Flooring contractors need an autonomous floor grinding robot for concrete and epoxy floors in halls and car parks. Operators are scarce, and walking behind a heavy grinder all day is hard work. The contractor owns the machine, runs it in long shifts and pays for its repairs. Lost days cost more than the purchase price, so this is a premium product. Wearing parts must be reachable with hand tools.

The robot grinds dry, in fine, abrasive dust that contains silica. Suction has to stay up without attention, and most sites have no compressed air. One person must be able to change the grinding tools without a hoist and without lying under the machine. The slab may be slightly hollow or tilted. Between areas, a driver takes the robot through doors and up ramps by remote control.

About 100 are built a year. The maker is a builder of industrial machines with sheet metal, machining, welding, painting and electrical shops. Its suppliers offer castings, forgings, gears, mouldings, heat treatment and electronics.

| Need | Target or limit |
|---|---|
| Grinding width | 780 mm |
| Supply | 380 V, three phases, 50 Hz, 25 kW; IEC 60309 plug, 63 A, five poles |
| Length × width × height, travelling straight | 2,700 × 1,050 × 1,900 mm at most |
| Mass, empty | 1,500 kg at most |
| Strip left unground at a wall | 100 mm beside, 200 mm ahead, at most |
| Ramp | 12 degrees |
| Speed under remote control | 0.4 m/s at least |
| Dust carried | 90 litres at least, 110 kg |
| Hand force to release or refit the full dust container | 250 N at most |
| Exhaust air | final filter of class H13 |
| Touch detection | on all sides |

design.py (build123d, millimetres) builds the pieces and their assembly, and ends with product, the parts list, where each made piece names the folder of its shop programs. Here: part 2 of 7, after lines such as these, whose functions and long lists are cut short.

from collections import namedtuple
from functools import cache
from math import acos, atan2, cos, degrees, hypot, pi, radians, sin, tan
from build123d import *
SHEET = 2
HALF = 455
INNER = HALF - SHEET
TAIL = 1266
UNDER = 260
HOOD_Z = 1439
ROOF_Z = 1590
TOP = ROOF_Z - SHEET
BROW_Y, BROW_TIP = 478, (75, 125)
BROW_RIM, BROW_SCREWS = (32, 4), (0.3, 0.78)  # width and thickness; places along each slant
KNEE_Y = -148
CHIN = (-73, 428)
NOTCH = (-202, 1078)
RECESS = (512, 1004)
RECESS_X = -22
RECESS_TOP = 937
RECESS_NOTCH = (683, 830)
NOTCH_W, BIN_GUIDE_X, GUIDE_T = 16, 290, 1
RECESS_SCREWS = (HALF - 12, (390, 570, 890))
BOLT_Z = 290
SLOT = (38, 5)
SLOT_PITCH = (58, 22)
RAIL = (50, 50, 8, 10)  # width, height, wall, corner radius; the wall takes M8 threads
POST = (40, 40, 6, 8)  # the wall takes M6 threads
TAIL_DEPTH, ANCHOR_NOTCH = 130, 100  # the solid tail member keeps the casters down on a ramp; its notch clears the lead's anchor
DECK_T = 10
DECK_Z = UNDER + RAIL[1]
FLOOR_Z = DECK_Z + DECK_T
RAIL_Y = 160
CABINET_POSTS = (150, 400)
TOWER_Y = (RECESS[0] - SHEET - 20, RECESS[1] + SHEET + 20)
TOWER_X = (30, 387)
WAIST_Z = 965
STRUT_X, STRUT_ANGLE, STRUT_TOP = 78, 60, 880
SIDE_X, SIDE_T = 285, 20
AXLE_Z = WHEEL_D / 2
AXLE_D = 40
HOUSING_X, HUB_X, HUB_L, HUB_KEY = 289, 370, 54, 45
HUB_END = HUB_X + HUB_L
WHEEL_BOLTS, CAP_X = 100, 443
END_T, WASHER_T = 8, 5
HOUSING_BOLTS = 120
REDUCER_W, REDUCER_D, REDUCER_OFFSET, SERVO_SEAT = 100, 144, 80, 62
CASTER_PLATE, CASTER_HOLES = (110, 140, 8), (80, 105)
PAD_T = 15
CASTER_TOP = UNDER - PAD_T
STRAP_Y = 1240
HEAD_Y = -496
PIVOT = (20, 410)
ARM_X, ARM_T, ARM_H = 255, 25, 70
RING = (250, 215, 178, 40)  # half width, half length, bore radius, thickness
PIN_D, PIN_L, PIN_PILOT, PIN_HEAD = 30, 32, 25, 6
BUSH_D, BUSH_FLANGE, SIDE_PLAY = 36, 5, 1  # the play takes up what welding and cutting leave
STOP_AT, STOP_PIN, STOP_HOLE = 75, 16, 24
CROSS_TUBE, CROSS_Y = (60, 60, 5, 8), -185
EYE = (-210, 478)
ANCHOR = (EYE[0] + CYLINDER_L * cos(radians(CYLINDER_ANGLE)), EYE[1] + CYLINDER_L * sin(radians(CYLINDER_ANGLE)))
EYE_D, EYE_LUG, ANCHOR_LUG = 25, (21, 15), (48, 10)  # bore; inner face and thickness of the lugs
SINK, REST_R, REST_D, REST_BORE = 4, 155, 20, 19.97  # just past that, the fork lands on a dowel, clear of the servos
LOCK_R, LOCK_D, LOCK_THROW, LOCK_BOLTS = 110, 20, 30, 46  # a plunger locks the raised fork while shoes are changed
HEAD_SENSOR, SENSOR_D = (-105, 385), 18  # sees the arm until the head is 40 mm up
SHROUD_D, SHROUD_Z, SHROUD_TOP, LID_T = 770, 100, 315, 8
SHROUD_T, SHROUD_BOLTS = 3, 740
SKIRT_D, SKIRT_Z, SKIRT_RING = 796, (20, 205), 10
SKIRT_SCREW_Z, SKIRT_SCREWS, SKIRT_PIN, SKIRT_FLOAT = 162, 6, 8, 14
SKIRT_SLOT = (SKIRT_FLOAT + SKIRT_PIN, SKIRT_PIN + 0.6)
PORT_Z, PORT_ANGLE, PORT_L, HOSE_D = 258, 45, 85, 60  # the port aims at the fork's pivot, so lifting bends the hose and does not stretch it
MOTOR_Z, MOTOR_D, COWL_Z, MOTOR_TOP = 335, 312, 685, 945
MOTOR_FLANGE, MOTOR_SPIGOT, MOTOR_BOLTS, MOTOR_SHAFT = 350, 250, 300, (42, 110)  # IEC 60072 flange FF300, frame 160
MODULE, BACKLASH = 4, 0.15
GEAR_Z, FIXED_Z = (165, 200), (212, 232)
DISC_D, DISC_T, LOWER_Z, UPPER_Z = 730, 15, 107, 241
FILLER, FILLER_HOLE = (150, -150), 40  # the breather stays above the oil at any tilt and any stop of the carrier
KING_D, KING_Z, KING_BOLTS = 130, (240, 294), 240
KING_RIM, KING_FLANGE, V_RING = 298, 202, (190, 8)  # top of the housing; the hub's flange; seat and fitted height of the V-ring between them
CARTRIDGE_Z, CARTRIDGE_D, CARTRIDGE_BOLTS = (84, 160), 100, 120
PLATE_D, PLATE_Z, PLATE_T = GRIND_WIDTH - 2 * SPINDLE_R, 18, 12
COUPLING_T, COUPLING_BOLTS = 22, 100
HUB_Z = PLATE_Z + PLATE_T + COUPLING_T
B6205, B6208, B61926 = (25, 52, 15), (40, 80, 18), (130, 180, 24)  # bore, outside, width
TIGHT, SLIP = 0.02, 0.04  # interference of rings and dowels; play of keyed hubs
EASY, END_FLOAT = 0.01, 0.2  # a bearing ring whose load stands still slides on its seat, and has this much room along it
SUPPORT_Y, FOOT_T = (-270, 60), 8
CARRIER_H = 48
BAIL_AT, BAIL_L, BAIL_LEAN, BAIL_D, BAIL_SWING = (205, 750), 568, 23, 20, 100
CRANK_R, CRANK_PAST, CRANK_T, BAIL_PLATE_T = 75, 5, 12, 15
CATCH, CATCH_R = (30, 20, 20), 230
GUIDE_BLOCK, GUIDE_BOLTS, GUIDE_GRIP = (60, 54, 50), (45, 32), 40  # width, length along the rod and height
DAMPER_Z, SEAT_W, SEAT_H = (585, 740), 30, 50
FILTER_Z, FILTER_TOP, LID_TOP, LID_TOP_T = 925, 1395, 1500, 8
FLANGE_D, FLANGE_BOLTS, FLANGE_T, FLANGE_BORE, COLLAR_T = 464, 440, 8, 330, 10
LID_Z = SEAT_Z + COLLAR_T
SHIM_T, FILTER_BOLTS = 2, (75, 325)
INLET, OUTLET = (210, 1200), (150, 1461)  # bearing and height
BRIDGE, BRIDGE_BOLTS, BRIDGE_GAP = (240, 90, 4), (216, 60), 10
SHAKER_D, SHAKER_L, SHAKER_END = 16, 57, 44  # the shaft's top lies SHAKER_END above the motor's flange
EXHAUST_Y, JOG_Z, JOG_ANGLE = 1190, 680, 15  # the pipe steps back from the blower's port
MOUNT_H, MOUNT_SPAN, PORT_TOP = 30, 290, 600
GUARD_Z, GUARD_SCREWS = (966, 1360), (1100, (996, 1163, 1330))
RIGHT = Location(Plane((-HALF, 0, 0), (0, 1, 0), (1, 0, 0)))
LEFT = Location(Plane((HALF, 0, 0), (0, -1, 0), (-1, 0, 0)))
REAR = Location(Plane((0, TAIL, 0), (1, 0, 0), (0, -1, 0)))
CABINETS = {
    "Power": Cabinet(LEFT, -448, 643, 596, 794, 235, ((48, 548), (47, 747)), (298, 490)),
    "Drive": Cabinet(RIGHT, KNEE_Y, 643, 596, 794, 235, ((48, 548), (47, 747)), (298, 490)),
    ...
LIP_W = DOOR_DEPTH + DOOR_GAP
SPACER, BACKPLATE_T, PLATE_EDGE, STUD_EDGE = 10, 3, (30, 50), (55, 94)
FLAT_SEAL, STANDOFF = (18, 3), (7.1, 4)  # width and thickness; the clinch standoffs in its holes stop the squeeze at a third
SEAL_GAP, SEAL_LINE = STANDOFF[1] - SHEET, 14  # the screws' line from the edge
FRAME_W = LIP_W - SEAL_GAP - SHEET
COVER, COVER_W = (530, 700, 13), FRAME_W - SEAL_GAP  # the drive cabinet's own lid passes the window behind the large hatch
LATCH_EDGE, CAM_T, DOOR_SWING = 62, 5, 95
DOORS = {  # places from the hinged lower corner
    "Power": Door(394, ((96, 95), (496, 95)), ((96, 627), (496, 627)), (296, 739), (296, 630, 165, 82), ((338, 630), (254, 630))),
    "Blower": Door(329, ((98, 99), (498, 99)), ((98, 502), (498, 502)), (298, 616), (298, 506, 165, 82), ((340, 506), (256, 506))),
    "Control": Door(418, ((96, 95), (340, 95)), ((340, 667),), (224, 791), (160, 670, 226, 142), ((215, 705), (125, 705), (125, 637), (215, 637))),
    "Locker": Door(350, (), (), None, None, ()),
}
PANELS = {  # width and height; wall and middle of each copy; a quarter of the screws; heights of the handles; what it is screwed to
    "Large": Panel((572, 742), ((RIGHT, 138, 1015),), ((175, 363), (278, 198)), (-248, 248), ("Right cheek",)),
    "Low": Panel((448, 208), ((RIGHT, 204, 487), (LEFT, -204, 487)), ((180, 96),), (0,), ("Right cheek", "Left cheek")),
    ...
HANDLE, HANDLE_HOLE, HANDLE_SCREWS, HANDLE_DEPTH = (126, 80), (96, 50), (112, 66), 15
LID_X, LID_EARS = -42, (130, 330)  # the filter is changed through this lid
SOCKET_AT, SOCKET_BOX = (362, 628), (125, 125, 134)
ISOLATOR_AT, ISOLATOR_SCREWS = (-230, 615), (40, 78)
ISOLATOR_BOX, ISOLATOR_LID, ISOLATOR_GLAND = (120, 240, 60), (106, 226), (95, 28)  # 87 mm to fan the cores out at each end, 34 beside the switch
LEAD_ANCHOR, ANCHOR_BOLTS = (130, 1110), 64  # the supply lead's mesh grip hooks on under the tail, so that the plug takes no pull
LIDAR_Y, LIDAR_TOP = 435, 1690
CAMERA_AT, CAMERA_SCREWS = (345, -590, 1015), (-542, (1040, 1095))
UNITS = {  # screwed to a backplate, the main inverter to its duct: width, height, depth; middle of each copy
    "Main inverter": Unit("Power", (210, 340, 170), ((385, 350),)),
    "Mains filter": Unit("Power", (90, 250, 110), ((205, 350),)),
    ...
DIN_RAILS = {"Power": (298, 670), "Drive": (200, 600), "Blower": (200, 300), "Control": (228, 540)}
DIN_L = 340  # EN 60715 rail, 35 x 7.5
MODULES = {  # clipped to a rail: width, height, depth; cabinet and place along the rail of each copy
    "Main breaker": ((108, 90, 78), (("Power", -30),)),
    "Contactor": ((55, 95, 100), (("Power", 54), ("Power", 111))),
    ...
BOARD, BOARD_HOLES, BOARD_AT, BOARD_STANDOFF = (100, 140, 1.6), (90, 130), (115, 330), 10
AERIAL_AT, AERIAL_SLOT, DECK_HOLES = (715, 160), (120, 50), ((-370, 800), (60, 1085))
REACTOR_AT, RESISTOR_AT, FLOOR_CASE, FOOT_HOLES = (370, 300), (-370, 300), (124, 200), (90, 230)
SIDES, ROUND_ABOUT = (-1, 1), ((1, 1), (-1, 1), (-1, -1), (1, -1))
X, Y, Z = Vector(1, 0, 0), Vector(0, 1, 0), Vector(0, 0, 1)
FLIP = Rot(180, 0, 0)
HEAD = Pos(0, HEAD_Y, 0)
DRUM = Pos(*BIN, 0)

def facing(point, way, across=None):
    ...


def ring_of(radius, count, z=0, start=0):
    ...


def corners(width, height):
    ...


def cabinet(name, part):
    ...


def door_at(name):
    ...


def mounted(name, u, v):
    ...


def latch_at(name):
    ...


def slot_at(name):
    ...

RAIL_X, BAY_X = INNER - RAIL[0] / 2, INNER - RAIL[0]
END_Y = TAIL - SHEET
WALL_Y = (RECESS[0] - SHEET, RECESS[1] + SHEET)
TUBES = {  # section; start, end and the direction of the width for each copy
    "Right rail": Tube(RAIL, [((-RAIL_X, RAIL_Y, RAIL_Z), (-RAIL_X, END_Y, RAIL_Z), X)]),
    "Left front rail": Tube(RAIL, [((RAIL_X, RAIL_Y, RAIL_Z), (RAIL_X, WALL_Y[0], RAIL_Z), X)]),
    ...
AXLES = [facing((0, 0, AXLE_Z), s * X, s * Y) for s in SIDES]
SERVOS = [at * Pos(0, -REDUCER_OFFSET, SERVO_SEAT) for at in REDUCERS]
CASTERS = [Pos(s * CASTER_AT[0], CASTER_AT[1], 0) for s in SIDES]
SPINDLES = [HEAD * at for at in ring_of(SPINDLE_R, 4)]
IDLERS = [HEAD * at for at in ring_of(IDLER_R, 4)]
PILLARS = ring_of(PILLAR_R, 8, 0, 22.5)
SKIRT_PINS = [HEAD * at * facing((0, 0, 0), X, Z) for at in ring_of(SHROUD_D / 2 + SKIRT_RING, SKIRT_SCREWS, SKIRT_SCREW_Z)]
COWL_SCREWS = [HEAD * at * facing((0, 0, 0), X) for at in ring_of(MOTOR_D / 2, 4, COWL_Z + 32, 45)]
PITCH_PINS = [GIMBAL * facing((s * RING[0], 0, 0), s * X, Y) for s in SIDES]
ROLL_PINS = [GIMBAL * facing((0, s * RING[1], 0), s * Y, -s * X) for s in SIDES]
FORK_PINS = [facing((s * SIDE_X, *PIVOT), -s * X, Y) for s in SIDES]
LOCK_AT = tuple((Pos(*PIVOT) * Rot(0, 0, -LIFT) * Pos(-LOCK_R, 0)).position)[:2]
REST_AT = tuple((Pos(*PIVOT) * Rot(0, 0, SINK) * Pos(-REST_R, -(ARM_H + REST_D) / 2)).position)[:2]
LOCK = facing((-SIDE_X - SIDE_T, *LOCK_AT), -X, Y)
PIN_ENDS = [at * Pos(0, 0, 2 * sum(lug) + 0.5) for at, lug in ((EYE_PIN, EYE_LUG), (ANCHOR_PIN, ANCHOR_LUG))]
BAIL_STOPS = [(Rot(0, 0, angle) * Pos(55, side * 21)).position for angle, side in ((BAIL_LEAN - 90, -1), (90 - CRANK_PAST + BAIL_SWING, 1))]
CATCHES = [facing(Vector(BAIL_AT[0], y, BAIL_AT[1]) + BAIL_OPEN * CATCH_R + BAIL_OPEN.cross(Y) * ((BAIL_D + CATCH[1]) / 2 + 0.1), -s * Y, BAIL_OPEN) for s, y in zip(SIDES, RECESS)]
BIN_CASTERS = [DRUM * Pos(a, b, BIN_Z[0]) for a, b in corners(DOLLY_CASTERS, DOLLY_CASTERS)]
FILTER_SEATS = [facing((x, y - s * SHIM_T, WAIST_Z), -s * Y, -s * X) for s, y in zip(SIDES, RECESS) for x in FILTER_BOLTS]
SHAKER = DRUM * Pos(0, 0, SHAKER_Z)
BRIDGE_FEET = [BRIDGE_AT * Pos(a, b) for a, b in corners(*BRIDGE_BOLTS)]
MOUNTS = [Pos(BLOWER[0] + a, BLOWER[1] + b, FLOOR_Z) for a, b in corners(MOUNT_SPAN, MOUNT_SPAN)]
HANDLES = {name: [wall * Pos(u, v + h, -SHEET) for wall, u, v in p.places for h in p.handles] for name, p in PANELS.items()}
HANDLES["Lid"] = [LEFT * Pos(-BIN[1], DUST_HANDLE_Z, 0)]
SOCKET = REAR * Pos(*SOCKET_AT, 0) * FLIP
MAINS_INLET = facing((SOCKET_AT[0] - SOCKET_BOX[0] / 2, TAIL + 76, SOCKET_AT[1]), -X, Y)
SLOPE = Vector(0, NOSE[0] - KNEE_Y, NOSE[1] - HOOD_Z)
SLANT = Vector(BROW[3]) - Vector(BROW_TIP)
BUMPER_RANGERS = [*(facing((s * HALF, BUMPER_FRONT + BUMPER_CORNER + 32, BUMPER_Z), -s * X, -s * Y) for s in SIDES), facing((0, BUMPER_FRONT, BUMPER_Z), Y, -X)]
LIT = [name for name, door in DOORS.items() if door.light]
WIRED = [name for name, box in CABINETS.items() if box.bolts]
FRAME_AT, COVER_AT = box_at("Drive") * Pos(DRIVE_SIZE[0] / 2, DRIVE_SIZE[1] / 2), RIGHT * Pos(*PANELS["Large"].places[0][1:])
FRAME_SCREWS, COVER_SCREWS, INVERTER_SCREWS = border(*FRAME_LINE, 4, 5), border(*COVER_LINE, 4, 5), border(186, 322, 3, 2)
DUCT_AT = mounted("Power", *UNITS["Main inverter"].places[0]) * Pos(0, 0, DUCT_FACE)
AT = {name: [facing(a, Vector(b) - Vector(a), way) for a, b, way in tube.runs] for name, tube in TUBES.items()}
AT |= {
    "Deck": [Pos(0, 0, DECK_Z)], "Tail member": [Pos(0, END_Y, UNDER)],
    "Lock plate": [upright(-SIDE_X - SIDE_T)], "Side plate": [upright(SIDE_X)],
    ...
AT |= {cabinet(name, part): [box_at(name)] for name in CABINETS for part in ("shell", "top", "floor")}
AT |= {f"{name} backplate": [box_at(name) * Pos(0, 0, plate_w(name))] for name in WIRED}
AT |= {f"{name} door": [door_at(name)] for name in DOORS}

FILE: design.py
AT |= {f"{name} door seal": [door_at(name)] for name in LIT}
AT |= {f"{name} cable frame": [slot_at(name)] for name in WIRED}
AT |= {f"{name} hatch": [wall * Pos(u, v, -SHEET) for wall, u, v in panel.places] for name, panel in PANELS.items()}
AT |= {name: [mounted(unit.cabinet, *at) for at in unit.places] for name, unit in UNITS.items()}
AT |= {name: [mounted(box, DIN_RAILS[box][0] + u, DIN_RAILS[box][1]) for box, u in places] for name, (size, places) in MODULES.items()}

# ================================================================ screws
# Screws without a lock nut are set with threadlocker, those through the gear case's discs with thread sealant, and dowels with retaining compound; none is drawn
PITCH = {3: 0.5, 4: 0.7, 5: 0.8, 6: 1, 8: 1.25, 10: 1.5, 12: 1.75, 16: 2, 18: 1, 20: 1.5}  # M18 and M20 are the fine threads of the sensor, the oil plugs and the gland
CLEARANCE = {3: 3.4, 4: 4.5, 5: 5.5, 6: 6.6, 8: 9, 10: 11, 12: 13.5, 16: 17.5}
KINDS = {"Cap": "ISO4762", "Button": "ISO7380", "Hex": "ISO4017", "Flat": "ISO10642"}
Row = namedtuple("Row", "kind d length grip seats through into body")
CLINCH = {4: (5.4, 7.9), 5: (6.4, 8.7)}  # shank and body
ROWS, NUTS = {}, {}


def copies(*names):
    """A piece's name gives all its copies, (name, k, ...) gives those copies, and any other name, such as a single copy's."""
    found = []
    for name in names:
        if isinstance(name, tuple):
            found += [f"{name[0]}-{k}" for k in name[1:]]
        else:
            found += [f"{name}-{k + 1}" for k in range(len(AT[name]))] if name in AT else [name]
    return found


def place_of(copy):
    name, k = copy.rsplit("-", 1)
    return AT[name][int(k) - 1]


def row(name, kind, d, length, grip, seats, through, into, body="frame"):
    """A row of screws: each seat's z points to the head; they clamp grip mm of the pieces "through" and hold in the pieces "into"."""
    ROWS[name] = Row(kind, d, length, grip, seats, through, into, body)


def nut_row(name, kind, d, length, grip, seats, through, hosts, t=SHEET):
    """A row of screws that hold in clinch nuts, which are shared out evenly among the sheets "hosts"."""
    row(name, kind, d, length, grip, seats, through, [])
    for k, seat in enumerate(seats):
        nut, host = f"Clinch nut M{d}", copies(hosts[k * len(hosts) // len(seats)])[0]
        AT.setdefault(nut, []).append(seat * Pos(0, 0, -grip - t) * FLIP)
        NUTS.setdefault(host, []).append(f"{nut}-{len(AT[nut])}")


def sealed_row(name, grip, seats, through, host):
    """A row of M4 screws that draw a lid onto clinch standoffs, and so squeeze its flat seal evenly."""
    row(name, "Button", 4, 8, grip, seats, [through], [])
    for seat in seats:
        AT.setdefault("Seal standoff", []).append(seat * Pos(0, 0, -grip - STANDOFF[1]) * FLIP)
        NUTS.setdefault(f"{host}-1", []).append(f"Seal standoff-{len(AT['Seal standoff'])}")


def outside(wall, points, w=0):
    return [wall * Pos(u, v, w) * FLIP for u, v in points]


def unit_holes(size):
    return corners(size[0] - 24, size[1] - 16) if size[0] > 100 else [(0, s * (size[1] / 2 - 8)) for s in SIDES]


for k, side in enumerate(("right", "left")):
    row(f"{side} caster", "Cap", 10, 20, 8, [CASTERS[k] * Pos(a, b, CASTER_TOP - 8) * FLIP for a, b in corners(*CASTER_HOLES)], ["Caster plate"], ["Caster pad"])
    row(f"{side} housing", "Hex", 10, 50, 32, [AXLES[k] * at for at in ring_of(HOUSING_BOLTS / 2, 4, SIDE_X + SIDE_T + 12, 45)], ["Axle housing", "Lock plate", "Side plate"], ["Reducer case"])
    row(f"{side} servo", "Cap", 6, 20, 8, [SERVOS[k] * at for at in ring_of(45, 4, 8, 45)], ["Servo stator"], ["Reducer case"])
    row(f"{side} hub", "Hex", 16, 35, END_T + 1, [AXLES[k] * Pos(0, 0, HUB_END + END_T)], [], ["Axle"], f"{side} wheel")
    row(f"{side} tyre", "Button", 10, 40, CAP_X - HUB_END + 8, [AXLES[k] * at for at in ring_of(WHEEL_BOLTS / 2, 6, CAP_X + 4, 30)], ["Hub cap", "Tyre"], ["Wheel hub"], f"{side} wheel")
    row(f"{side} fork pin", "Cap", 12, 80, PIN_L + PIN_HEAD + SIDE_T + WASHER_T, [FORK_PINS[k] * Pos(0, 0, PIN_L + PIN_HEAD)], [], [])
    row(f"{side} pitch pin", "Cap", 12, 70, PIN_L + PIN_HEAD, [PITCH_PINS[k] * Pos(0, 0, PIN_L + PIN_HEAD)], [], ["Gimbal ring"], "gimbal")
    row(f"roll pin {k}", "Cap", 12, 70, PIN_L + PIN_HEAD, [ROLL_PINS[k] * Pos(0, 0, PIN_L + PIN_HEAD)], [], ["Gimbal ring"], "gimbal")
row("strap", "Button", 8, 16, 3, [Pos(0, STRAP_Y - 12, UNDER - 3) * FLIP], ["Earthing strap"], ["Tail member"])
row("cable clamp", "Cap", 6, 45, 34, [AT["Cable clamp"][0] * Pos(0, 2, 34)], ["Cable clamp"], ["Fork arm"], "fork")
row("eye pin", "Hex", 12, 25, WASHER_T, [PIN_ENDS[0] * Pos(0, 0, WASHER_T)], [], ["Eye pin"], "fork")
row("anchor pin", "Hex", 12, 25, WASHER_T, [PIN_ENDS[1] * Pos(0, 0, WASHER_T)], [], ["Anchor pin"])
row("lift lock", "Cap", 8, 25, 10, [LOCK * Pos(s * LOCK_BOLTS / 2, 0, 10) for s in SIDES], ["Lock case"], ["Lock plate"])
row("shroud", "Button", 8, 16, LID_T, [HEAD * at for at in ring_of(SHROUD_BOLTS / 2, 12, SHROUD_TOP, 15)], ["Head plate"], ["Shroud flange"], "head")
row("motor", "Hex", 16, 35, 15, [HEAD * at for at in ring_of(MOTOR_BOLTS / 2, 4, MOTOR_Z + 15, 45)], ["Motor stator"], ["Motor plate"], "head")
row("cowl", "Button", 6, 16, 3.25, COWL_SCREWS, ["Motor cowl"], ["Motor stator"], "head")
row("sun", "Hex", 16, 100, 62 + END_T, [HEAD * Pos(0, 0, GEAR_Z[0] - 2 - END_T) * FLIP], [], ["Motor rotor"], "rotor")
row("king hub", "Flat", 10, 30, 15, [HEAD * at for at in ring_of(80, 6, MOTOR_Z - 5)], ["Motor plate"], ["King hub"], "head")
row("fixed gear", "Hex", 10, 40, 20, [HEAD * at * FLIP for at in ring_of(55.5, 6, FIXED_Z[0])], ["Fixed gear"], ["King hub"], "head")
row("king housing", "Hex", 10, 25, 12, [HEAD * at for at in ring_of(KING_BOLTS / 2, 8, UPPER_Z + DISC_T + 12)], ["King housing"], ["Upper disc"], "carrier")
row("pillars", "Hex", 12, 30, WASHER_T + 1, [HEAD * at * Pos(0, 0, UPPER_Z + DISC_T + WASHER_T) for at in PILLARS], [], ["Pillar"], "carrier")
row("pillar feet", "Hex", 12, 30, WASHER_T + 1, [HEAD * at * Pos(0, 0, LOWER_Z - WASHER_T) * FLIP for at in PILLARS], [], ["Pillar"], "carrier")
row("idler feet", "Hex", 12, 30, WASHER_T + 1, [at * Pos(0, 0, LOWER_Z - WASHER_T) * FLIP for at in IDLERS], [], ["Idler pin"], "carrier")
row("idler tops", "Button", 8, 20, 4, [at * Pos(0, 0, GEAR_Z[1] + END_FLOAT + 4) for at in IDLERS], ["Idler washer"], ["Idler pin"], "carrier")
for k, at in enumerate(SPINDLES, 1):
    row(f"cartridge {k}", "Cap", 10, 25, 12, [at * bolt * FLIP for bolt in ring_of(CARTRIDGE_BOLTS / 2, 4, LOWER_Z - 12, 45)], ["Cartridge"], ["Lower disc"], "carrier")
    row(f"spindle {k}", "Hex", 16, 35, END_T + 1, [at * Pos(0, 0, HUB_Z - END_T) * FLIP], [], ["Spindle"], f"spindle {k}")
    row(f"coupling {k}", "Hex", 10, 35, COUPLING_T, [at * bolt * FLIP for bolt in ring_of(COUPLING_BOLTS / 2, 3, PLATE_Z + PLATE_T, 60)], [], ["Drive hub"], f"spindle {k}")
    row(f"tool plate {k}", "Hex", 10, 35, COUPLING_T, [at * bolt for bolt in ring_of(COUPLING_BOLTS / 2, 3, HUB_Z)], [], ["Tool plate"], f"spindle {k}")
row("bumper", "Hex", 10, 20, FOOT_T, [at * Pos(a, b, FOOT_T) for at in AT["Bumper foot"] for a in (8, 34) for b in (-48, 48)], ["Bumper foot"], ["Deck"])
for k, s in enumerate(SIDES):
    row(f"bail catch {k}", "Button", 5, 30, CATCH[2] + SHEET, [CATCHES[k] * Pos(u, 0, CATCH[2]) for u in (-8, 8)], ["Bail catch", "Front recess wall", "Rear recess wall"], ["Tower post", "Tail post"])
for name, tapped in (("Guide block", ["Bail plate"]), ("Floating block", [])):  # both bail plates are tapped right through, alike
    row(name, "Cap", 6, 55, GUIDE_GRIP + SHEET, [at * Pos(a, b, GUIDE_GRIP) for at in AT[name] for a, b in corners(*GUIDE_BOLTS)], [name], tapped)
row("filter base", "Hex", 6, 20, 4 + SHIM_T + SHEET, [at * Pos(0, 0, 4) for at in FILTER_SEATS], ["Filter base", "Front recess wall", "Rear recess wall"], ["Front filter bar", "Rear filter bar"])
row("filter lid", "Hex", 8, 20, FLANGE_T, [DRUM * at for at in ring_of(FLANGE_BOLTS / 2, 8, LID_Z + FLANGE_T, OUTLET[0] + 22.5)], ["Lid ring"], ["Filter collar"])
row("shaker motor", "Cap", 5, 12, 6, [SHAKER * at for at in ring_of(38, 4, 6, 45)], ["Shaker motor"], ["Shaker bridge"])
row("shaker shaft", "Button", 6, 20, 6, [SHAKER * Pos(0, 0, SHAKER_END + 6)], ["Shaker output"], ["Shaker shaft"], "shaker")
row("shaker bridge", "Cap", 6, 20, BRIDGE[2] + BRIDGE_GAP, [at * Pos(0, 0, BRIDGE[2] + BRIDGE_GAP) for at in BRIDGE_FEET], ["Shaker bridge"], ["Lid top"])
row("blower", "Hex", 8, 16, 6, [at * Pos(0, 0, MOUNT_H + 6) for at in MOUNTS], ["Blower"], ["Blower mount"])
row("dolly", "Button", 10, 16, 3, [at * Pos(0, 0, 3) for at in BIN_CASTERS], ["Dolly"], ["Bin caster top"], "bin")
row("floor units", "Hex", 8, 12, 4, [Pos(x + a, y + b, FLOOR_Z + 4) for x, y in (REACTOR_AT, RESISTOR_AT) for a, b in corners(*FOOT_HOLES)], ["Line reactor", "Braking resistor"], ["Deck"])
row("locker", "Button", 8, 12, SHEET, [Pos(x, y, FLOOR_Z + SHEET) for x in (-370, -270) for y in (550, 690)], ["Locker cabinet floor"], ["Deck"])
for name in WIRED:
    row(f"{name} cabinet", "Button", 6, 12, SHEET, [mounted(name, u, v) * Pos(0, 0, -BACKPLATE_T - SPACER) for u in CABINETS[name].bolts[0] for v in CABINETS[name].bolts[1]],
        [cabinet(name, "shell")], ["Cabinet post", "Cabinet arm", "Cabinet rail", "Tail post"])
    nut_row(f"{name} rail", "Button", 5, 8, 1, [mounted(name, *DIN_RAILS[name]) * Pos(s * (DIN_L / 2 - 12), 0, 1) for s in SIDES], ["DIN rail"], [f"{name} backplate"], BACKPLATE_T)
for name, unit in UNITS.items():
    if name != "Main inverter":
        nut_row(name, "Button", 5, 10, 3, [at * Pos(a, b, 3) for at in AT[name] for a, b in unit_holes(unit.size)], [name], [f"{unit.cabinet} backplate"], BACKPLATE_T)
sealed_row("Main inverter", 3, [DUCT_AT * Pos(a, b, SEAL_GAP + 3) for a, b in INVERTER_SCREWS], "Main inverter", "Inverter duct")
for part, spots in (("shell", FRAME_SCREWS[:5] + FRAME_SCREWS[9:]), ("floor", FRAME_SCREWS[5:9:2]), ("top", FRAME_SCREWS[6:9:2])):
    sealed_row(f"drive {part}", SHEET, outside(FRAME_AT, spots, FRAME_W), "Drive frame", cabinet("Drive", part))
sealed_row("drive cover", SHEET, outside(COVER_AT, COVER_SCREWS, COVER_W - SHEET), "Drive cover", "Drive frame")
for name, at in zip(LIT, AT["Door switch"]):
    row(f"{name} switch", "Button", 4, 10, SHEET, [at * Pos(s * 11, 0, -SHEET) * FLIP for s in SIDES], [cabinet(name, "floor")], ["Door switch"])
row("board", "Button", 3, 6, BOARD[2], [AT["IO board"][0] * Pos(a, b, BOARD[2]) for a, b in corners(*BOARD_HOLES)], [], [])
for name in DOORS:
    row(f"{name} cam", "Button", 5, 12, CAM_T, [latch_at(name) * Pos(0, 0, LIP_W + SHEET + CAM_T)], [], ["Latch lever"], f"{name.lower()} latch")
CHASSIS = ["Right rail", "Left front rail", "Left tail rail", "Tail member"]
row("right cheek", "Button", 8, 16, SHEET, outside(RIGHT, [(y, BOLT_Z) for y in (186, 438)]), ["Right cheek"], CHASSIS)
row("left cheek", "Button", 8, 16, SHEET, outside(LEFT, [(-y, BOLT_Z) for y in (186, 438)]), ["Left cheek"], CHASSIS)
row("right skirt", "Button", 8, 16, SHEET, outside(RIGHT, [(y, BOLT_Z - 5) for y in (516, 719, 804, 955)]), ["Right skirt"], CHASSIS)
row("right carrier", "Button", 8, 16, 2 * SHEET, outside(RIGHT, [(y, BOLT_Z + 4) for y in (1042, 1228)], -SHEET), ["Right skirt", "Strip carrier"], CHASSIS)
row("left carrier", "Button", 8, 16, 2 * SHEET, outside(LEFT, [(-y, BOLT_Z + 4) for y in (1042, 1228)], -SHEET), ["Left tail panel", "Strip carrier"], CHASSIS)
row("rear carrier", "Button", 8, 16, 2 * SHEET, outside(REAR, [(x, BOLT_Z + 4) for x in (-384, -128, 128, 384)], -SHEET), ["Tail panel", "Strip carrier"], CHASSIS)
nut_row("right corner", "Button", 5, 8, SHEET, outside(RIGHT, [(TAIL - 16, z) for z in (385, 793)]), ["Right skirt"], ["Tail panel"])
nut_row("left corner", "Button", 5, 8, SHEET, outside(LEFT, [(16 - TAIL, z) for z in (408, 663)]), ["Left tail panel"], ["Tail panel"])
for k, s in enumerate(SIDES):
    nut_row(f"recess {k}", "Button", 5, 8, SHEET, [facing((RECESS_SCREWS[0], RECESS[k], z), -s * Y) for z in RECESS_SCREWS[1]], ["Front recess wall", "Rear recess wall"], [("Left cheek", "Left tail panel")[k]])
    row(f"camera {k}", "Button", 5, 10, SHEET, [facing((s * HALF, CAMERA_SCREWS[0], z), s * X) for z in CAMERA_SCREWS[1]], ["Right cheek", "Left cheek"], ["Right camera", "Left camera"])
nut_row("dust panel", "Button", 5, 8, SHEET, outside(LEFT, [(-y, z) for y in (RECESS[0] + 12, RECESS[1] - 12) for z in (972, 1187, 1402)]), ["Dust panel"], ["Front recess wall", "Rear recess wall"])
nut_row("hood slope", "Button", 5, 8, SHEET, [facing(Vector(s * (HALF - 16), KNEE_Y, HOOD_Z) + SLOPE * f, SLOPE.cross(X), X) for s in SIDES for f in (0.09, 0.5, 0.91)], ["Hood"], ["Right cheek", "Left cheek"])
nut_row("hood top", "Button", 5, 8, SHEET, [Pos(s * 405, y, HOOD_Z) for s in SIDES for y in (-50, 350)], ["Hood"], ["Drive cabinet top", "Front cabinet top"])
nut_row("hood edge", "Button", 5, 8, SHEET, [Pos(12 - HALF, 430, HOOD_Z)], ["Hood"], ["Right cheek"])
row("roof", "Button", 5, 10, SHEET, [Pos(x, y, ROOF_Z) for x in (-150, 400) for y in TOWER_Y], ["Roof"], ["Top bar"])
RIM_SCREWS = [Vector(BROW_TIP) + SLANT * f + Z.cross(SLANT).normalized() * (SHEET + BROW_RIM[0] / 2) for f in BROW_SCREWS]
row("brow", "Button", 5, 10, SHEET, [Pos(0, BROW_TIP[1] + SHEET + BROW_RIM[0] / 2, ROOF_Z), *[Pos(s * p.X, p.Y, ROOF_Z) for p in RIM_SCREWS for s in SIDES]], ["Roof"], ["Brow rim"])
row("lid panel", "Button", 5, 10, SHEET, [Pos(x, y, ROOF_Z) for x in LID_EARS for y in TOWER_Y], ["Lid panel"], ["Top bar"])
nut_row("roof edge", "Button", 5, 8, SHEET, [Pos(x, y, ROOF_Z) for x, y in ((-405, 560), (-405, 996), (60, 1215), (357, 1215))], ["Roof"], ["Blower cabinet top", "Control cabinet top"])
nut_row("roof tail", "Button", 5, 8, SHEET, [Pos(x, y, ROOF_Z) for x, y in ((443.5, 1140), (-110, TAIL - 15))], ["Roof"], ["Left tail panel", "Tail panel"])
nut_row("stay", "Button", 5, 8, SHEET, [Pos(x, EXHAUST_Y, ROOF_Z + SHEET) for x in (-185, -145)], ["Silencer stay"], ["Roof"])
nut_row("guard front", "Button", 5, 8, SHEET, outside(RIGHT, [(GUARD_SCREWS[0], z) for z in GUARD_SCREWS[1]]), ["Exhaust guard"], ["Guard angle"])
nut_row("guard side", "Button", 5, 8, SHEET, [facing((NOTCH[0] - SHEET, TAIL - 22, z), -X) for z in (1000, 1326)], ["Exhaust guard"], ["Tail panel"])
nut_row("lidar front", "Cap", 5, 8, 3, [Pos(s * 63, LIDAR_Y - 63, ROOF_Z + 3) for s in SIDES], ["Lidar bracket"], ["Roof"])
row("lidar rear", "Cap", 5, 12, 3 + SHEET, [Pos(s * 63, LIDAR_Y + 61, ROOF_Z + 3) for s in SIDES], ["Lidar bracket", "Roof"], ["Top bar"])
row("lidar", "Flat", 4, 10, 3, [Pos(a, LIDAR_Y + b, ROOF_Z) * FLIP for a, b in corners(56, 56)], ["Lidar bracket"], ["Lidar"])
nut_row("horn", "Button", 4, 10, 4, outside(AT["Horn"][0], corners(76, 76), -4), ["Horn"], ["Brow"])
nut_row("socket box", "Button", 4, 8, SHEET, [SOCKET * Pos(a, b, SHEET) for a, b in corners(96, SOCKET_BOX[1] + 18)], ["Socket flange"], ["Tail panel"])
row("mains inlet", "Button", 5, 10, 4, [MAINS_INLET * Pos(a, b, 4) for a, b in corners(85, 85)], ["Mains inlet"], ["Socket box"])
row("isolator", "Button", 4, 16, 4 + SHEET, outside(AT["Isolator"][0], corners(*ISOLATOR_SCREWS), -4), ["Isolator", "Tail panel"], ["Isolator box"])
row("isolator lid", "Button", 4, 16, 4, [AT["Isolator lid"][0] * Pos(a, b, 4) for a, b in corners(*ISOLATOR_LID)], ["Isolator lid"], ["Isolator box"])
row("lead anchor", "Hex", 8, 16, 7, [AT["Lead anchor"][0] * Pos(s * ANCHOR_BOLTS / 2, 0, -7) * FLIP for s in SIDES], ["Lead anchor"], ["Deck"])
for name, panel in PANELS.items():
    for k, at in enumerate(AT[f"{name} hatch"]):
        nut_row(f"{name} hatch {k}", "Button", 4, 8, SHEET, outside(at, [p for u, v in panel.screws for p in corners(2 * u, 2 * v)]), [f"{name} hatch"], [panel.skins[k]])
for name, places in HANDLES.items():
    for k, at in enumerate(places):
        nut_row(f"{name} handle {k}", "Button", 4, 8, 3, outside(at, corners(*HANDLE_SCREWS), -3), ["Handle"], [f"{name} hatch-{k // len(PANELS[name].handles) + 1}" if name in PANELS else "Lid panel"])

SCREWS = {}
for name, r in ROWS.items():
    AT.setdefault(piece := f"{r.kind} screw M{r.d}x{r.length}", []).extend(r.seats)
    SCREWS[name] = [f"{piece}-{len(AT[piece]) - k}" for k in range(len(r.seats))][::-1]


# ================================================================ features
CUT = Mode.SUBTRACT
ON_TOP = (Align.CENTER, Align.CENTER, Align.MIN)


def outline(points, plane=Plane.XY):
    """A sketch through (x, y) or (x, y, corner radius)."""
    with BuildSketch(plane) as sketch:
        Polygon(*[p[:2] for p in points], align=None)
        for x, y, *radius in points:
            if radius and radius[0]:
                fillet(sketch.vertices().sort_by_distance((x, y, 0))[0], radius[0])
    return sketch.sketch


def plate(points, thickness, plane=Plane.XY, mode=Mode.ADD):
    extrude(outline(points, plane), thickness, plane.z_dir, mode=mode)


def block(x0, x1, y0, y1, z0, z1, mode=Mode.ADD):
    with Locations((min(x0, x1), min(y0, y1), min(z0, z1))):
        Box(abs(x1 - x0), abs(y1 - y0), abs(z1 - z0), align=Align.MIN, mode=mode)


def pad(width, height, z0, z1, radius=0, at=((0, 0),), mode=Mode.ADD):
    with BuildSketch(Plane.XY.offset(z0)) as sketch:
        with Locations(*at):
            RectangleRounded(width, height, radius) if radius else Rectangle(width, height)
    extrude(sketch.sketch, z1 - z0, mode=mode)

def disc(d, z0, z1, at=((0, 0),), mode=Mode.ADD):
    with Locations(*at), Locations((0, 0, z0)):
        Cylinder(d / 2, z1 - z0, align=ON_TOP, mode=mode)


def rod(d, start, end, mode=Mode.ADD):
    way = Vector(end) - Vector(start)
    disc(d, 0, way.length, [facing(start, way)], mode)


def turned(profile, place=Location(), mode=Mode.ADD):
    """Revolves (diameter, z) or (diameter, z, chamfer) about z."""
    points, corner = [], [Vector(p[0] / 2, p[1]) for p in profile]
    for k, (d, z, *bevel) in enumerate(profile):
        near = (corner[k - 1], corner[(k + 1) % len(corner)]) if bevel else ()
        points += [tuple(corner[k] + (n - corner[k]).normalized() * bevel[0])[:2] for n in near] or [(d / 2, z)]
    revolve(place * outline(points, Plane.XZ), Axis(place), mode=mode)


def sleeve(bore, d, z0, z1, bevel=0):
    edge = (bevel,) if bevel else ()
    turned([(bore, z0, *edge), (d, z0, *edge), (d, z1, *edge), (bore, z1, *edge)])


def strip(points, t, radius=None):
    """The outline of a bent strip: one face runs through the points, the metal lies on their left."""
    radius, ways = radius or t, [(Vector(b) - Vector(a)).normalized() for a, b in zip(points, points[1:])]
    near, far = [], []
    for p, a, b in zip(points, [ways[0], *ways], [*ways, ways[-1]]):
        turn, shift = a.cross(b).Z, Z.cross(a + b) * (t / (1 + a.dot(b)))
        near.append((*p, 0 if abs(turn) < 1e-6 else radius + t * (turn > 0)))
        far.append((p[0] + shift.X, p[1] + shift.Y, 0 if abs(turn) < 1e-6 else radius + t * (turn < 0)))
    return near + far[::-1]


def flange(start, end, height, t=SHEET, inset=None, radius=None):
    """Folds the edge start-end of a plate, which lies on its left, up to height; a relief stays at both ends."""
    way, radius = Vector(end) - Vector(start), radius or t
    plane, root = Plane(start, Z.cross(way), way), radius + t + t / 2
    inset = root if inset is None else inset
    plate([(-1, -1), (root, -1), (root, t + 1), (-1, t + 1)], way.length, plane, CUT)
    plate(strip([(0, height), (0, 0), (root, 0)], t, radius), way.length - 2 * inset, plane.offset(inset))


def tray(width, height, depth, t=SHEET):
    rim = [(-width / 2, -height / 2), (width / 2, -height / 2), (width / 2, height / 2), (-width / 2, height / 2)]
    plate(rim, t)
    for a, b in zip(rim, rim[1:] + rim[:1]):
        flange(a, b, depth, t)


def louvres(u, v, columns, rows, clear=(), plane=Plane.XY):
    """A field of slots whose first lies at u, v; none falls in the clear rectangles (u, v, width, height)."""
    spots = [(u + i * SLOT_PITCH[0], v + j * SLOT_PITCH[1]) for i in range(columns) for j in range(rows)]
    with BuildSketch(plane.offset(-1)) as sketch:
        with Locations(*[p for p in spots if not any(abs(p[0] - a) < (w + SLOT[0]) / 2 and abs(p[1] - b) < (h + SLOT[1]) / 2 for a, b, w, h in clear)]):
            SlotOverall(*SLOT)
    extrude(sketch.sketch, SHEET + 2, mode=CUT)


def seats_in(name, role, part):
    """The screws that pass "through" the piece or go "into" it, in its own coordinates."""
    box, found = part.bounding_box(), {}
    for r in ROWS.values():
        for at in AT[name] if name in getattr(r, role) else ():
            for seat in r.seats:
                local = at.inverse() * seat
                depths = [r.grip + 1] if role == "into" else [0.5, r.grip / 2, r.grip - 0.5, r.length + 0.5]
                if any(all(lo - 0.01 <= v <= hi + 0.01 for v, lo, hi in zip((local * Pos(0, 0, -h)).position, box.min, box.max)) for h in depths):
                    found[tuple(round(v, 1) + 0.0 for v in (local * Pos(0, 0, -r.grip)).position)] = r, local
    return list(found.values())


TAPPED = {}


def screw_holes(name, part):
    """Clearance holes, tapped holes and seats of clinch nuts for the rows of screws that name this piece."""
    tools, TAPPED[name] = [], []
    for nut in NUTS.get(f"{name}-1", ()):
        shank = next((CLINCH[d][0] for d in CLINCH if f"M{d}" in nut), STANDOFF[0])
        tools.append(([(0, 0.2), (shank, 0.2), (shank, -BACKPLATE_T - 0.2), (0, -BACKPLATE_T - 0.2)], AT[name][0].inverse() * place_of(nut)))
    for r, at in seats_in(name, "through", part):
        wide, cone = CLEARANCE[r.d], 2.24 * r.d
        top = [(0, 0.2), (cone + 0.4, 0.2), (wide, (wide - cone) / 2)] if r.kind == "Flat" else [(0, 0.2), (wide, 0.2)]
        tools.append((top + [(wide, -r.length - 3), (0, -r.length - 3)], at))
    for r, at in seats_in(name, "into", part):
        if not any(part.is_inside((at * Pos(r.d / 2 + 0.2, 0, -h)).position) for h in (r.grip + 1, r.length - 1)):
            continue
        core = round(r.d - PITCH[r.d] + 0.01, 1)
        thread, drilled = r.length + 2 * PITCH[r.d], r.length + 4 * PITCH[r.d]
        blind = all(part.is_inside((at * Pos(0, 0, -h)).position) for h in (r.length, drilled + 0.3 * core + 1))
        thread = thread if blind else drilled + 0.3 * core + 1
        foot = [(core, -thread), (core, -drilled), (0, -drilled - 0.3 * core)] if blind else [(0, -thread)]
        tools.append(([(0, 0.5 - r.grip), (r.d, 0.5 - r.grip), (r.d, -thread), *foot], at))
        TAPPED[name].append((r.d, at * Pos(0, 0, -r.grip), thread - r.grip, drilled - r.grip if blind else None))
    add([at * drill_body(tuple(profile)) for profile, at in tools], mode=CUT) if tools else None


@cache
def drill_body(profile):
    with BuildPart() as body:
        turned(profile)
    return body.part


def reamed(d, depth, places):
    """Blind reamed holes that go down from the places; each ends in the drill's point."""
    for at in places:
        turned([(0, 1), (d, 1), (d, -depth), (0, -depth - 0.3 * d)], at, CUT)


def keyseat(shaft, z, length, width=12, depth=5):
    """DIN 6885 form A seat on the +x side of a shaft."""
    with BuildSketch(Plane((shaft / 2 - depth, 0, z), Z, X)) as sketch:
        SlotOverall(length, width)
    extrude(sketch.sketch, depth + 1, mode=CUT)


def keyway(bore, z0, z1, width=12, depth=3.3):
    block(0, bore / 2 + depth, -width / 2, width / 2, z0, z1, CUT)


def flank(teeth):
    """Radius and half angle along one flank, as a 20 degree hob leaves it: the root fillet, then the involute."""
    pitch, angle, nose = MODULE * teeth / 2, radians(20), 0.25 * MODULE
    base, sunk = pitch * cos(angle), 1.25 * MODULE - nose
    beside = (pi * MODULE / 2 - BACKLASH) / 2 + sunk * tan(angle) + nose / cos(angle)
    root = []
    for k in range(6):
        lean = (pi / 2 - angle) * k / 5
        x, y = -sunk * tan(lean) - nose * sin(lean), pitch - sunk - nose * cos(lean)
        root.append((hypot(x, y), atan2(x, y) + (beside + sunk * tan(lean)) / pitch))
    radii = [root[-1][0] + (pitch + MODULE - root[-1][0]) * (k / 6) ** 1.4 for k in range(1, 7)]
    involute = lambda a: tan(a) - a
    return root + [(r, (pi * MODULE / 2 - BACKLASH) / (2 * pitch) + involute(angle) - involute(acos(base / r))) for r in radii]


def gear_teeth(teeth, z0, z1):
    """Cuts the gaps into a blank; a tooth points along +x."""
    side, step = flank(teeth), 2 * pi / teeth
    polar = lambda r, a: (r * cos(a), r * sin(a))
    low, high, clear = [polar(r, a) for r, a in side], [polar(r, step - a) for r, a in side], side[-1][0] + 3
    with BuildSketch(Plane.XY.offset(z0 - 0.01)) as gap:
        with BuildLine():
            Spline(*low)
            Polyline(low[-1], polar(clear, side[-1][1]), polar(clear, step - side[-1][1]), high[-1])
            Spline(*high)
            Line(high[0], low[0])
        make_face()
    cutter = extrude(gap.sketch, z1 - z0 + 0.02, Z, mode=Mode.PRIVATE)
    add([Rot(0, 0, 360 * k / teeth) * cutter for k in range(teeth)], mode=CUT)


def tip_d(teeth):
    return MODULE * (teeth + 2)


def barbs(width, length=8, t=SHEET):
    """Two catches of a snap-in fitting, behind the sheet."""
    for s in SIDES:
        plate([(s * (width / 2 - 1), t), (s * (width / 2 + 0.6), t), (s * (width / 2 - 1), t + 6)], length, Plane.XZ.offset(-length / 2))


# ================================================================ frame
def frame_tube(name, bores=()):
    (width, height, wall, radius), runs, mitres = TUBES[name]
    length = (Vector(runs[0][1]) - Vector(runs[0][0])).length
    with BuildPart() as tube:
        pad(width, height, -30, length + 30, radius)
        pad(width - 2 * wall, height - 2 * wall, -30, length + 30, radius - wall, mode=CUT)
        for z, mitre, keep in ((0, mitres[0], Keep.TOP), (length, mitres[1], Keep.BOTTOM)):
            split(bisect_by=Plane((0, 0, z), z_dir=(-tan(radians(mitre)), 0, 1)), keep=keep)
        for at in bores:
            disc(22, -1, wall + 1, [AT[name][0].inverse() * at], CUT)
        screw_holes(name, tube.part)
    return tube.part


def make_right_rail():
    return frame_tube("Right rail")


def make_left_front_rail():
    return frame_tube("Left front rail")


def make_left_tail_rail():
    return frame_tube("Left tail rail")


def make_cross_member():
    return frame_tube("Cross member")


def make_tail_member():  # also the counterweight to the raised head
    right, left = (LEAD_ANCHOR[0] + s * ANCHOR_NOTCH / 2 for s in SIDES)
    notch = [(right, -TAIL_DEPTH, 10), (right, -RAIL[0], 10), (left, -RAIL[0], 10), (left, -TAIL_DEPTH, 10)]
    with BuildPart() as member:
        plate([(BAY_X, 0), (-BAY_X, 0), (-BAY_X, -TAIL_DEPTH), *notch, (BAY_X, -TAIL_DEPTH)], RAIL[1])
        screw_holes("Tail member", member.part)
    return member.part


def make_spine():
    return frame_tube("Spine")


def make_strut_bearer():
    return frame_tube("Strut bearer")


def make_deck_bearer():
    return frame_tube("Deck bearer")


def make_front_post():
    return frame_tube("Front post")


def make_cabinet_post():
    return frame_tube("Cabinet post")


def make_cabinet_arm():
    return frame_tube("Cabinet arm")


def make_tie_bar():
    return frame_tube("Tie bar")


def make_strut():
    return frame_tube("Strut")


def make_tower_post():
    return frame_tube("Tower post")


def make_tail_post():
    return frame_tube("Tail post")


def make_top_bar():
    return frame_tube("Top bar")


def make_front_filter_bar():
    return frame_tube("Front filter bar")


def make_rear_filter_bar():
    return frame_tube("Rear filter bar")


def make_cabinet_rail():
    return frame_tube("Cabinet rail")


def make_rail_stay():
    return frame_tube("Rail stay")


def make_fork_tube():
    return frame_tube("Fork tube")


def make_bumper_corner():
    return frame_tube("Bumper corner")


def make_bumper_support():
    return frame_tube("Bumper support")


def make_bumper_side():
    return frame_tube("Bumper side", BUMPER_RANGERS[:1])


def make_bumper_front():
    return frame_tube("Bumper front", BUMPER_RANGERS[2:])


def make_deck():
    edge, slot, back = INNER - 5, SIDE_X + SIDE_T, RECESS_X - SHEET
    front = [(50, RAIL_Y, 20), (50, 40, 5), (SIDE_X, 40), (SIDE_X, 65), (slot, 65), (slot, CHIN[0]), (edge, CHIN[0], 5)]
    with BuildPart() as deck:
        plate(front + [(edge, WALL_Y[0]), (back, WALL_Y[0]), (back, WALL_Y[1]), (edge, WALL_Y[1]), (edge, END_Y - 5, 5), (-edge, END_Y - 5, 5)] + [(-x, *rest) for x, *rest in front[::-1]], DECK_T)
        disc(8, 0, DECK_T, MOUNT_SPOTS := [(at.position.X, at.position.Y) for at in MOUNTS], CUT)
        disc(20, 0, DECK_T, DECK_HOLES, CUT)
        screw_holes("Deck", deck.part)
        TAPPED["Deck"] += [(8, Pos(*p, DECK_T), DECK_T, None) for p in MOUNT_SPOTS]
    return deck.part


def side_cheek(top):
    plate([(-75, 75, 70), (60, 75, 50), (RAIL_Y, 245), (RAIL_Y, DECK_Z), (65, DECK_Z), (65, PIVOT[1] + 40, 40), *top], SIDE_T)
    disc(95.4, 0, SIDE_T, [(0, AXLE_Z)], CUT)
    disc(PIN_PILOT, 0, SIDE_T, [PIVOT], CUT)


def make_side_plate():
    with BuildPart() as side:
        side_cheek([(-25, PIVOT[1] + 40, 40), (-25, 345, 20), (-75, 325, 10)])
        screw_holes("Side plate", side.part)
    return side.part


def make_lock_plate():  # the right side plate, with a horn for the lift's lock, sensor and rest
    with BuildPart() as side:
        side_cheek([(-10, 515, 30), (-105, 515, 20), (-158, 390, 30), (-158, 328, 22), (-75, 328, 10)])
        disc(LOCK_D + 0.5, 0, SIDE_T, [LOCK_AT], CUT)
        disc(REST_BORE, 0, SIDE_T, [REST_AT], CUT)
        disc(SENSOR_D, 0, SIDE_T, [HEAD_SENSOR], CUT)
        screw_holes("Lock plate", side.part)
        TAPPED["Lock plate"].append((SENSOR_D, Pos(*HEAD_SENSOR) * FLIP, SIDE_T, None))
    return side.part


def make_caster_pad():
    with BuildPart() as seat:
        pad(CASTER_PLATE[0], CASTER_PLATE[1] - 4, 0, PAD_T, 8)
        screw_holes("Caster pad", seat.part)
    return seat.part


def make_anchor_lug():
    (y, z), bar = ANCHOR, CABINET_POSTS[1]
    with BuildPart() as lug:
        plate([(y - 36, z + 36, 34), (y + 28, z + 36, 34), (bar + 15, STRUT_TOP + 40), (bar - 20, STRUT_TOP + 40), (bar - 20, 830), (bar - 66, 750, 5), (y - 36, 772, 10)], ANCHOR_LUG[1])
        disc(EYE_D, 0, ANCHOR_LUG[1], [ANCHOR], CUT)
    return lug.part


def make_bail_plate():
    with BuildPart() as post:
        block(TOWER_X[0] + POST[0] / 2, BAIL_AT[0] + 45, FLOOR_Z, WAIST_Z - 20, 0, BAIL_PLATE_T)
        disc(12, 0, BAIL_PLATE_T, [BAIL_AT], CUT)
        disc(12 - TIGHT, 0, BAIL_PLATE_T, [(BAIL_AT[0] + p.X, BAIL_AT[1] + p.Y) for p in BAIL_STOPS], CUT)
        screw_holes("Bail plate", post.part)
    return post.part


def recess_wall(name, s):
    with BuildPart() as wall:
        block(s * (RECESS_X - SHEET), s * INNER, UNDER, TOP - 5, 0, SHEET)
        flange(*[(s * INNER, RECESS_TOP), (s * INNER, TOP - 35)][::s], 26, inset=SHEET)
        disc(14, 0, SHEET, [(s * (BAIL_AT[0] + p.X), BAIL_AT[1] + p.Y) for p in (Vector(), *BAIL_STOPS)], CUT)
        disc(12, 0, SHEET, [(s * at.position.X, at.position.Z) for at in ROWS["Guide block"].seats], CUT)
        screw_holes(name, wall.part)
    return wall.part


def make_front_recess_wall():
    return recess_wall("Front recess wall", -1)


def make_rear_recess_wall():
    return recess_wall("Rear recess wall", 1)


def make_recess_back():
    with BuildPart() as wall:
        block(*RECESS, UNDER, FILTER_Z, 0, SHEET)
    return wall.part


def make_damper_seat():
    tapped, drilled = 15, 18
    with BuildPart() as seat:
        pad(SEAT_W, SEAT_W, 0, SEAT_H)
        turned([(0, 0), (8, 0), (8, -tapped), (6.8, -tapped), (6.8, -drilled), (0, -drilled - 2)], Pos(0, 0, SEAT_H), CUT)
        TAPPED["Damper seat"] = [(8, Pos(0, 0, SEAT_H), tapped, drilled)]
    return seat.part


def make_bin_guide():  # takes the knocks as the bin rolls in
    height = RECESS_NOTCH[1] - RECESS_NOTCH[0] - 2
    with BuildPart() as guide:
        plate(strip([(HALF, -NOTCH_W - GUIDE_T), (HALF, GUIDE_T), (BIN_GUIDE_X, GUIDE_T)], GUIDE_T), height, Plane.XY.offset(-height / 2))
        rod(8, (RECESS_SCREWS[0], 0, 0), (RECESS_SCREWS[0], GUIDE_T, 0), CUT)  # for a plug weld
    return guide.part


def make_bumper_foot():
    with BuildPart() as foot:
        pad(100, SUPPORT_Y[1] + 10 - CHIN[0], 0, FOOT_T, 6)
        screw_holes("Bumper foot", foot.part)
    return foot.part


def make_strip_carrier():
    with BuildPart() as carrier:
        plate(strip([(HALF + SHEET, RECESS[1] - TAIL), (HALF + SHEET, SHEET), (-HALF - SHEET, SHEET), (-HALF - SHEET, RECESS[1] - TAIL)], SHEET), CARRIER_H)
        screw_holes("Strip carrier", carrier.part)
    return carrier.part


# ================================================================ wheel drives
def make_axle_housing():
    face, seat, step = SIDE_X + SIDE_T, B6208[1] + 2 * EASY, HUB_X - B6208[2] - END_FLOAT
    with BuildPart() as housing:
        turned([(seat, HOUSING_X, 1), (95, HOUSING_X, 1), (95, face), (140, face, 1), (140, face + 12, 1), (95, face + 12), (95, HUB_X, 1), (seat, HUB_X, 1),
                (seat, step), (71, step), (71, HOUSING_X + B6208[2]), (seat, HOUSING_X + B6208[2])])
        screw_holes("Axle housing", housing.part)
    return housing.part


def make_axle():
    start, end, seat = SIDE_X - REDUCER_W, HUB_END - 1, AXLE_D + 0.01
    with BuildPart() as axle:
        turned([(0, start), (seat, start, 1), (seat, SIDE_X + 1), (50, SIDE_X + 1, 0.5), (50, HOUSING_X, 0.5), (seat, HOUSING_X), (seat, end, 1), (0, end)])
        keyseat(AXLE_D, SIDE_X - REDUCER_W / 2, 80)
        keyseat(AXLE_D, HUB_X + 25, HUB_KEY)
        screw_holes("Axle", axle.part)
    return axle.part


def make_axle_spacer():
    with BuildPart() as spacer:
        sleeve(AXLE_D + 0.5, 50, 0, HUB_X - HOUSING_X - 2 * B6208[2], 0.5)
    return spacer.part


def make_wheel_hub():
    bore = AXLE_D + SLIP
    with BuildPart() as hub:
        turned([(bore, HUB_X, 1), (52, HUB_X), (52, HUB_X + 2), (66, HUB_X + 2, 1), (66, HUB_END - 18), (125, HUB_END - 18, 1), (125, HUB_END - 4, 1), (69.9, HUB_END - 4), (69.9, HUB_END, 1), (bore, HUB_END, 1)])
        keyway(AXLE_D, HUB_X, HUB_END)
        screw_holes("Wheel hub", hub.part)
    return hub.part


def make_end_plate():
    with BuildPart() as end:
        sleeve(CLEARANCE[16], 54, 0, END_T)
    return end.part


def make_hub_cap():
    with BuildPart() as cap:
        disc(128, 0, 4)
        screw_holes("Hub cap", cap.part)
    return cap.part


# ================================================================ lift
def make_fork_arm():
    z = PIVOT[1]
    with BuildPart() as arm:
        plate([(y, z + s * ARM_H / 2, 32) for y, s in ((HEAD_Y - 64, -1), (PIVOT[0] + 35, -1), (PIVOT[0] + 35, 1), (HEAD_Y - 64, 1))], ARM_T)
        disc(BUSH_D, 0, ARM_T, [PIVOT, (HEAD_Y, z)], CUT)
        disc(STOP_HOLE, 0, ARM_T, [(HEAD_Y + STOP_AT, z)], CUT)
        disc(LOCK_D + 2, 0, ARM_T, [(PIVOT[0] - LOCK_R, z)], CUT)
        screw_holes("Fork arm", arm.part)
    return arm.part


def make_fork_lug():
    (y, z), top, back = EYE, PIVOT[1] + CROSS_TUBE[1] / 2, CROSS_Y + CROSS_TUBE[0] / 2
    with BuildPart() as lug:
        plate([(y - 36, top, 8), (back, top), (back, top - 50), (back + 32, top - 50, 8), (back + 32, top - 10, 20), (y + 8, z + 52, 30), (y - 36, z + 14, 30)], EYE_LUG[1])
        disc(EYE_D, 0, EYE_LUG[1], [EYE], CUT)
    return lug.part


def make_gimbal_ring():
    wide, long, bore, t = RING
    local = [AT["Gimbal ring"][0].inverse() * at for at in PITCH_PINS + ROLL_PINS]
    with BuildPart() as ring:
        plate([(a * x, b * y, 20) for a, b in ROUND_ABOUT for x, y in [(wide, 110), (115, long)][:: a * b]], t)
        disc(2 * bore, 0, t, mode=CUT)
        screw_holes("Gimbal ring", ring.part)
        reamed(PIN_PILOT, 13, local)
        reamed(STOP_PIN - TIGHT, 20, [at * Pos(STOP_AT, 0, 0) for at in local])
    return ring.part


def make_pivot_pin():
    bore, journal, pilot = CLEARANCE[12], PIN_D - 0.05, PIN_PILOT - 0.02
    with BuildPart() as pin:
        turned([(bore, -12), (pilot, -12, 1), (pilot, 0), (journal, 0, 0.5), (journal, PIN_L), (44, PIN_L), (44, PIN_L + PIN_HEAD, 1), (bore, PIN_L + PIN_HEAD)])
    return pin.part


def make_pivot_bush():
    bore, seat, face = PIN_D + 0.04, BUSH_D + 0.04, SIDE_PLAY - BUSH_FLANGE  # the bore closes by as much as the seat is tight
    with BuildPart() as bush:
        turned([(bore, face, 0.5), (46, face, 0.5), (46, 0), (seat, 0), (seat, ARM_T - 0.5, 0.5), (bore, ARM_T - 0.5, 0.5)])
    return bush.part


def clevis_pin(name, lug):
    end = 2 * sum(lug) + 0.5
    with BuildPart() as pin:
        turned([(0, -6), (34, -6, 1), (34, 0), (EYE_D - 0.04, 0), (EYE_D - 0.04, end, 1), (0, end)])
        screw_holes(name, pin.part)
    return pin.part


def make_eye_pin():
    return clevis_pin("Eye pin", EYE_LUG)


def make_anchor_pin():
    return clevis_pin("Anchor pin", ANCHOR_LUG)


# ================================================================ grinding head
def make_head_plate():
    with BuildPart() as lid:
        disc(SHROUD_D, 0, LID_T)
        disc(KING_FLANGE + 4, 0, LID_T, mode=CUT)
        disc(CLEARANCE[16], 0, LID_T, ring_of(MOTOR_BOLTS / 2, 4, 0, 45), CUT)
        disc(FILLER_HOLE + 0.2, 0, LID_T, [FILLER], CUT)
        screw_holes("Head plate", lid.part)
    return lid.part


def make_motor_plate():
    t, register = MOTOR_Z - SHROUD_TOP, MOTOR_SPIGOT + 0.05
    with BuildPart() as seat:
        turned([(110.05, 0, 1), (MOTOR_FLANGE, 0), (MOTOR_FLANGE, t), (register, t, 1), (register, t - 5), (110.05, t - 5, 1)])
        screw_holes("Motor plate", seat.part)
    return seat.part

def make_roll_bracket():
    foot = SHROUD_TOP - PIVOT[1]
    with BuildPart() as bracket:
        plate([(-60, foot), (112, foot), (112, 36, 20), (-38, 36, 25)], ARM_T)
        disc(BUSH_D, 0, ARM_T, mode=CUT)
        disc(STOP_HOLE, 0, ARM_T, [(STOP_AT, 0)], CUT)
    return bracket.part


def make_shroud():
    with BuildPart() as shroud:
        sleeve(SHROUD_D - 2 * SHROUD_T, SHROUD_D, SHROUD_Z, SHROUD_TOP - LID_T)
        rod(HOSE_D - 4, (0, SHROUD_D / 2 - 10, PORT_Z), (0, SHROUD_D / 2 + 5, PORT_Z), CUT)
    return shroud.part


def make_shroud_flange():
    return flange_ring("Shroud flange", SHROUD_BOLTS - 24, LID_T, SHROUD_D - 2 * SHROUD_T)


def mitred_tube(angle, start, end):  # takes 60 mm suction hose
    with BuildPart() as tube:
        sleeve(HOSE_D - 4, HOSE_D, start - HOSE_D, end)
        split(bisect_by=Plane((0, 0, start), z_dir=(tan(radians(angle)), 0, 1)))
    return tube.part


def make_head_spigot():
    return mitred_tube(PORT_ANGLE, 0, PORT_L)


def make_skirt_ring():
    with BuildPart() as ring:
        sleeve(SHROUD_D, SHROUD_D + 2 * SKIRT_RING, SKIRT_SCREW_Z - 15, SKIRT_SCREW_Z + 15)
        seats = [HEAD.inverse() * at for at in SKIRT_PINS]
        disc(6, -SKIRT_RING - 1, 1, seats, CUT)
        TAPPED["Skirt ring"] = [(6, at, SKIRT_RING + 1, None) for at in seats]
    return ring.part


def make_skirt():  # hangs on six shoulder screws, and rides up its slots as the shoes wear
    with BuildPart() as skirt:
        sleeve(SKIRT_D - 2 * SHEET, SKIRT_D, *SKIRT_Z)
        with BuildSketch(*[Plane(HEAD.inverse() * at * Pos(-SKIRT_FLOAT / 2, 0)) for at in SKIRT_PINS]) as slots:
            SlotOverall(*SKIRT_SLOT)
        extrude(slots.sketch, 6, mode=CUT)
    return skirt.part


def make_lip_band():
    with BuildPart() as band:
        sleeve(SKIRT_D + 5, SKIRT_D + 7, SKIRT_Z[0], SKIRT_Z[0] + 16)
    return band.part
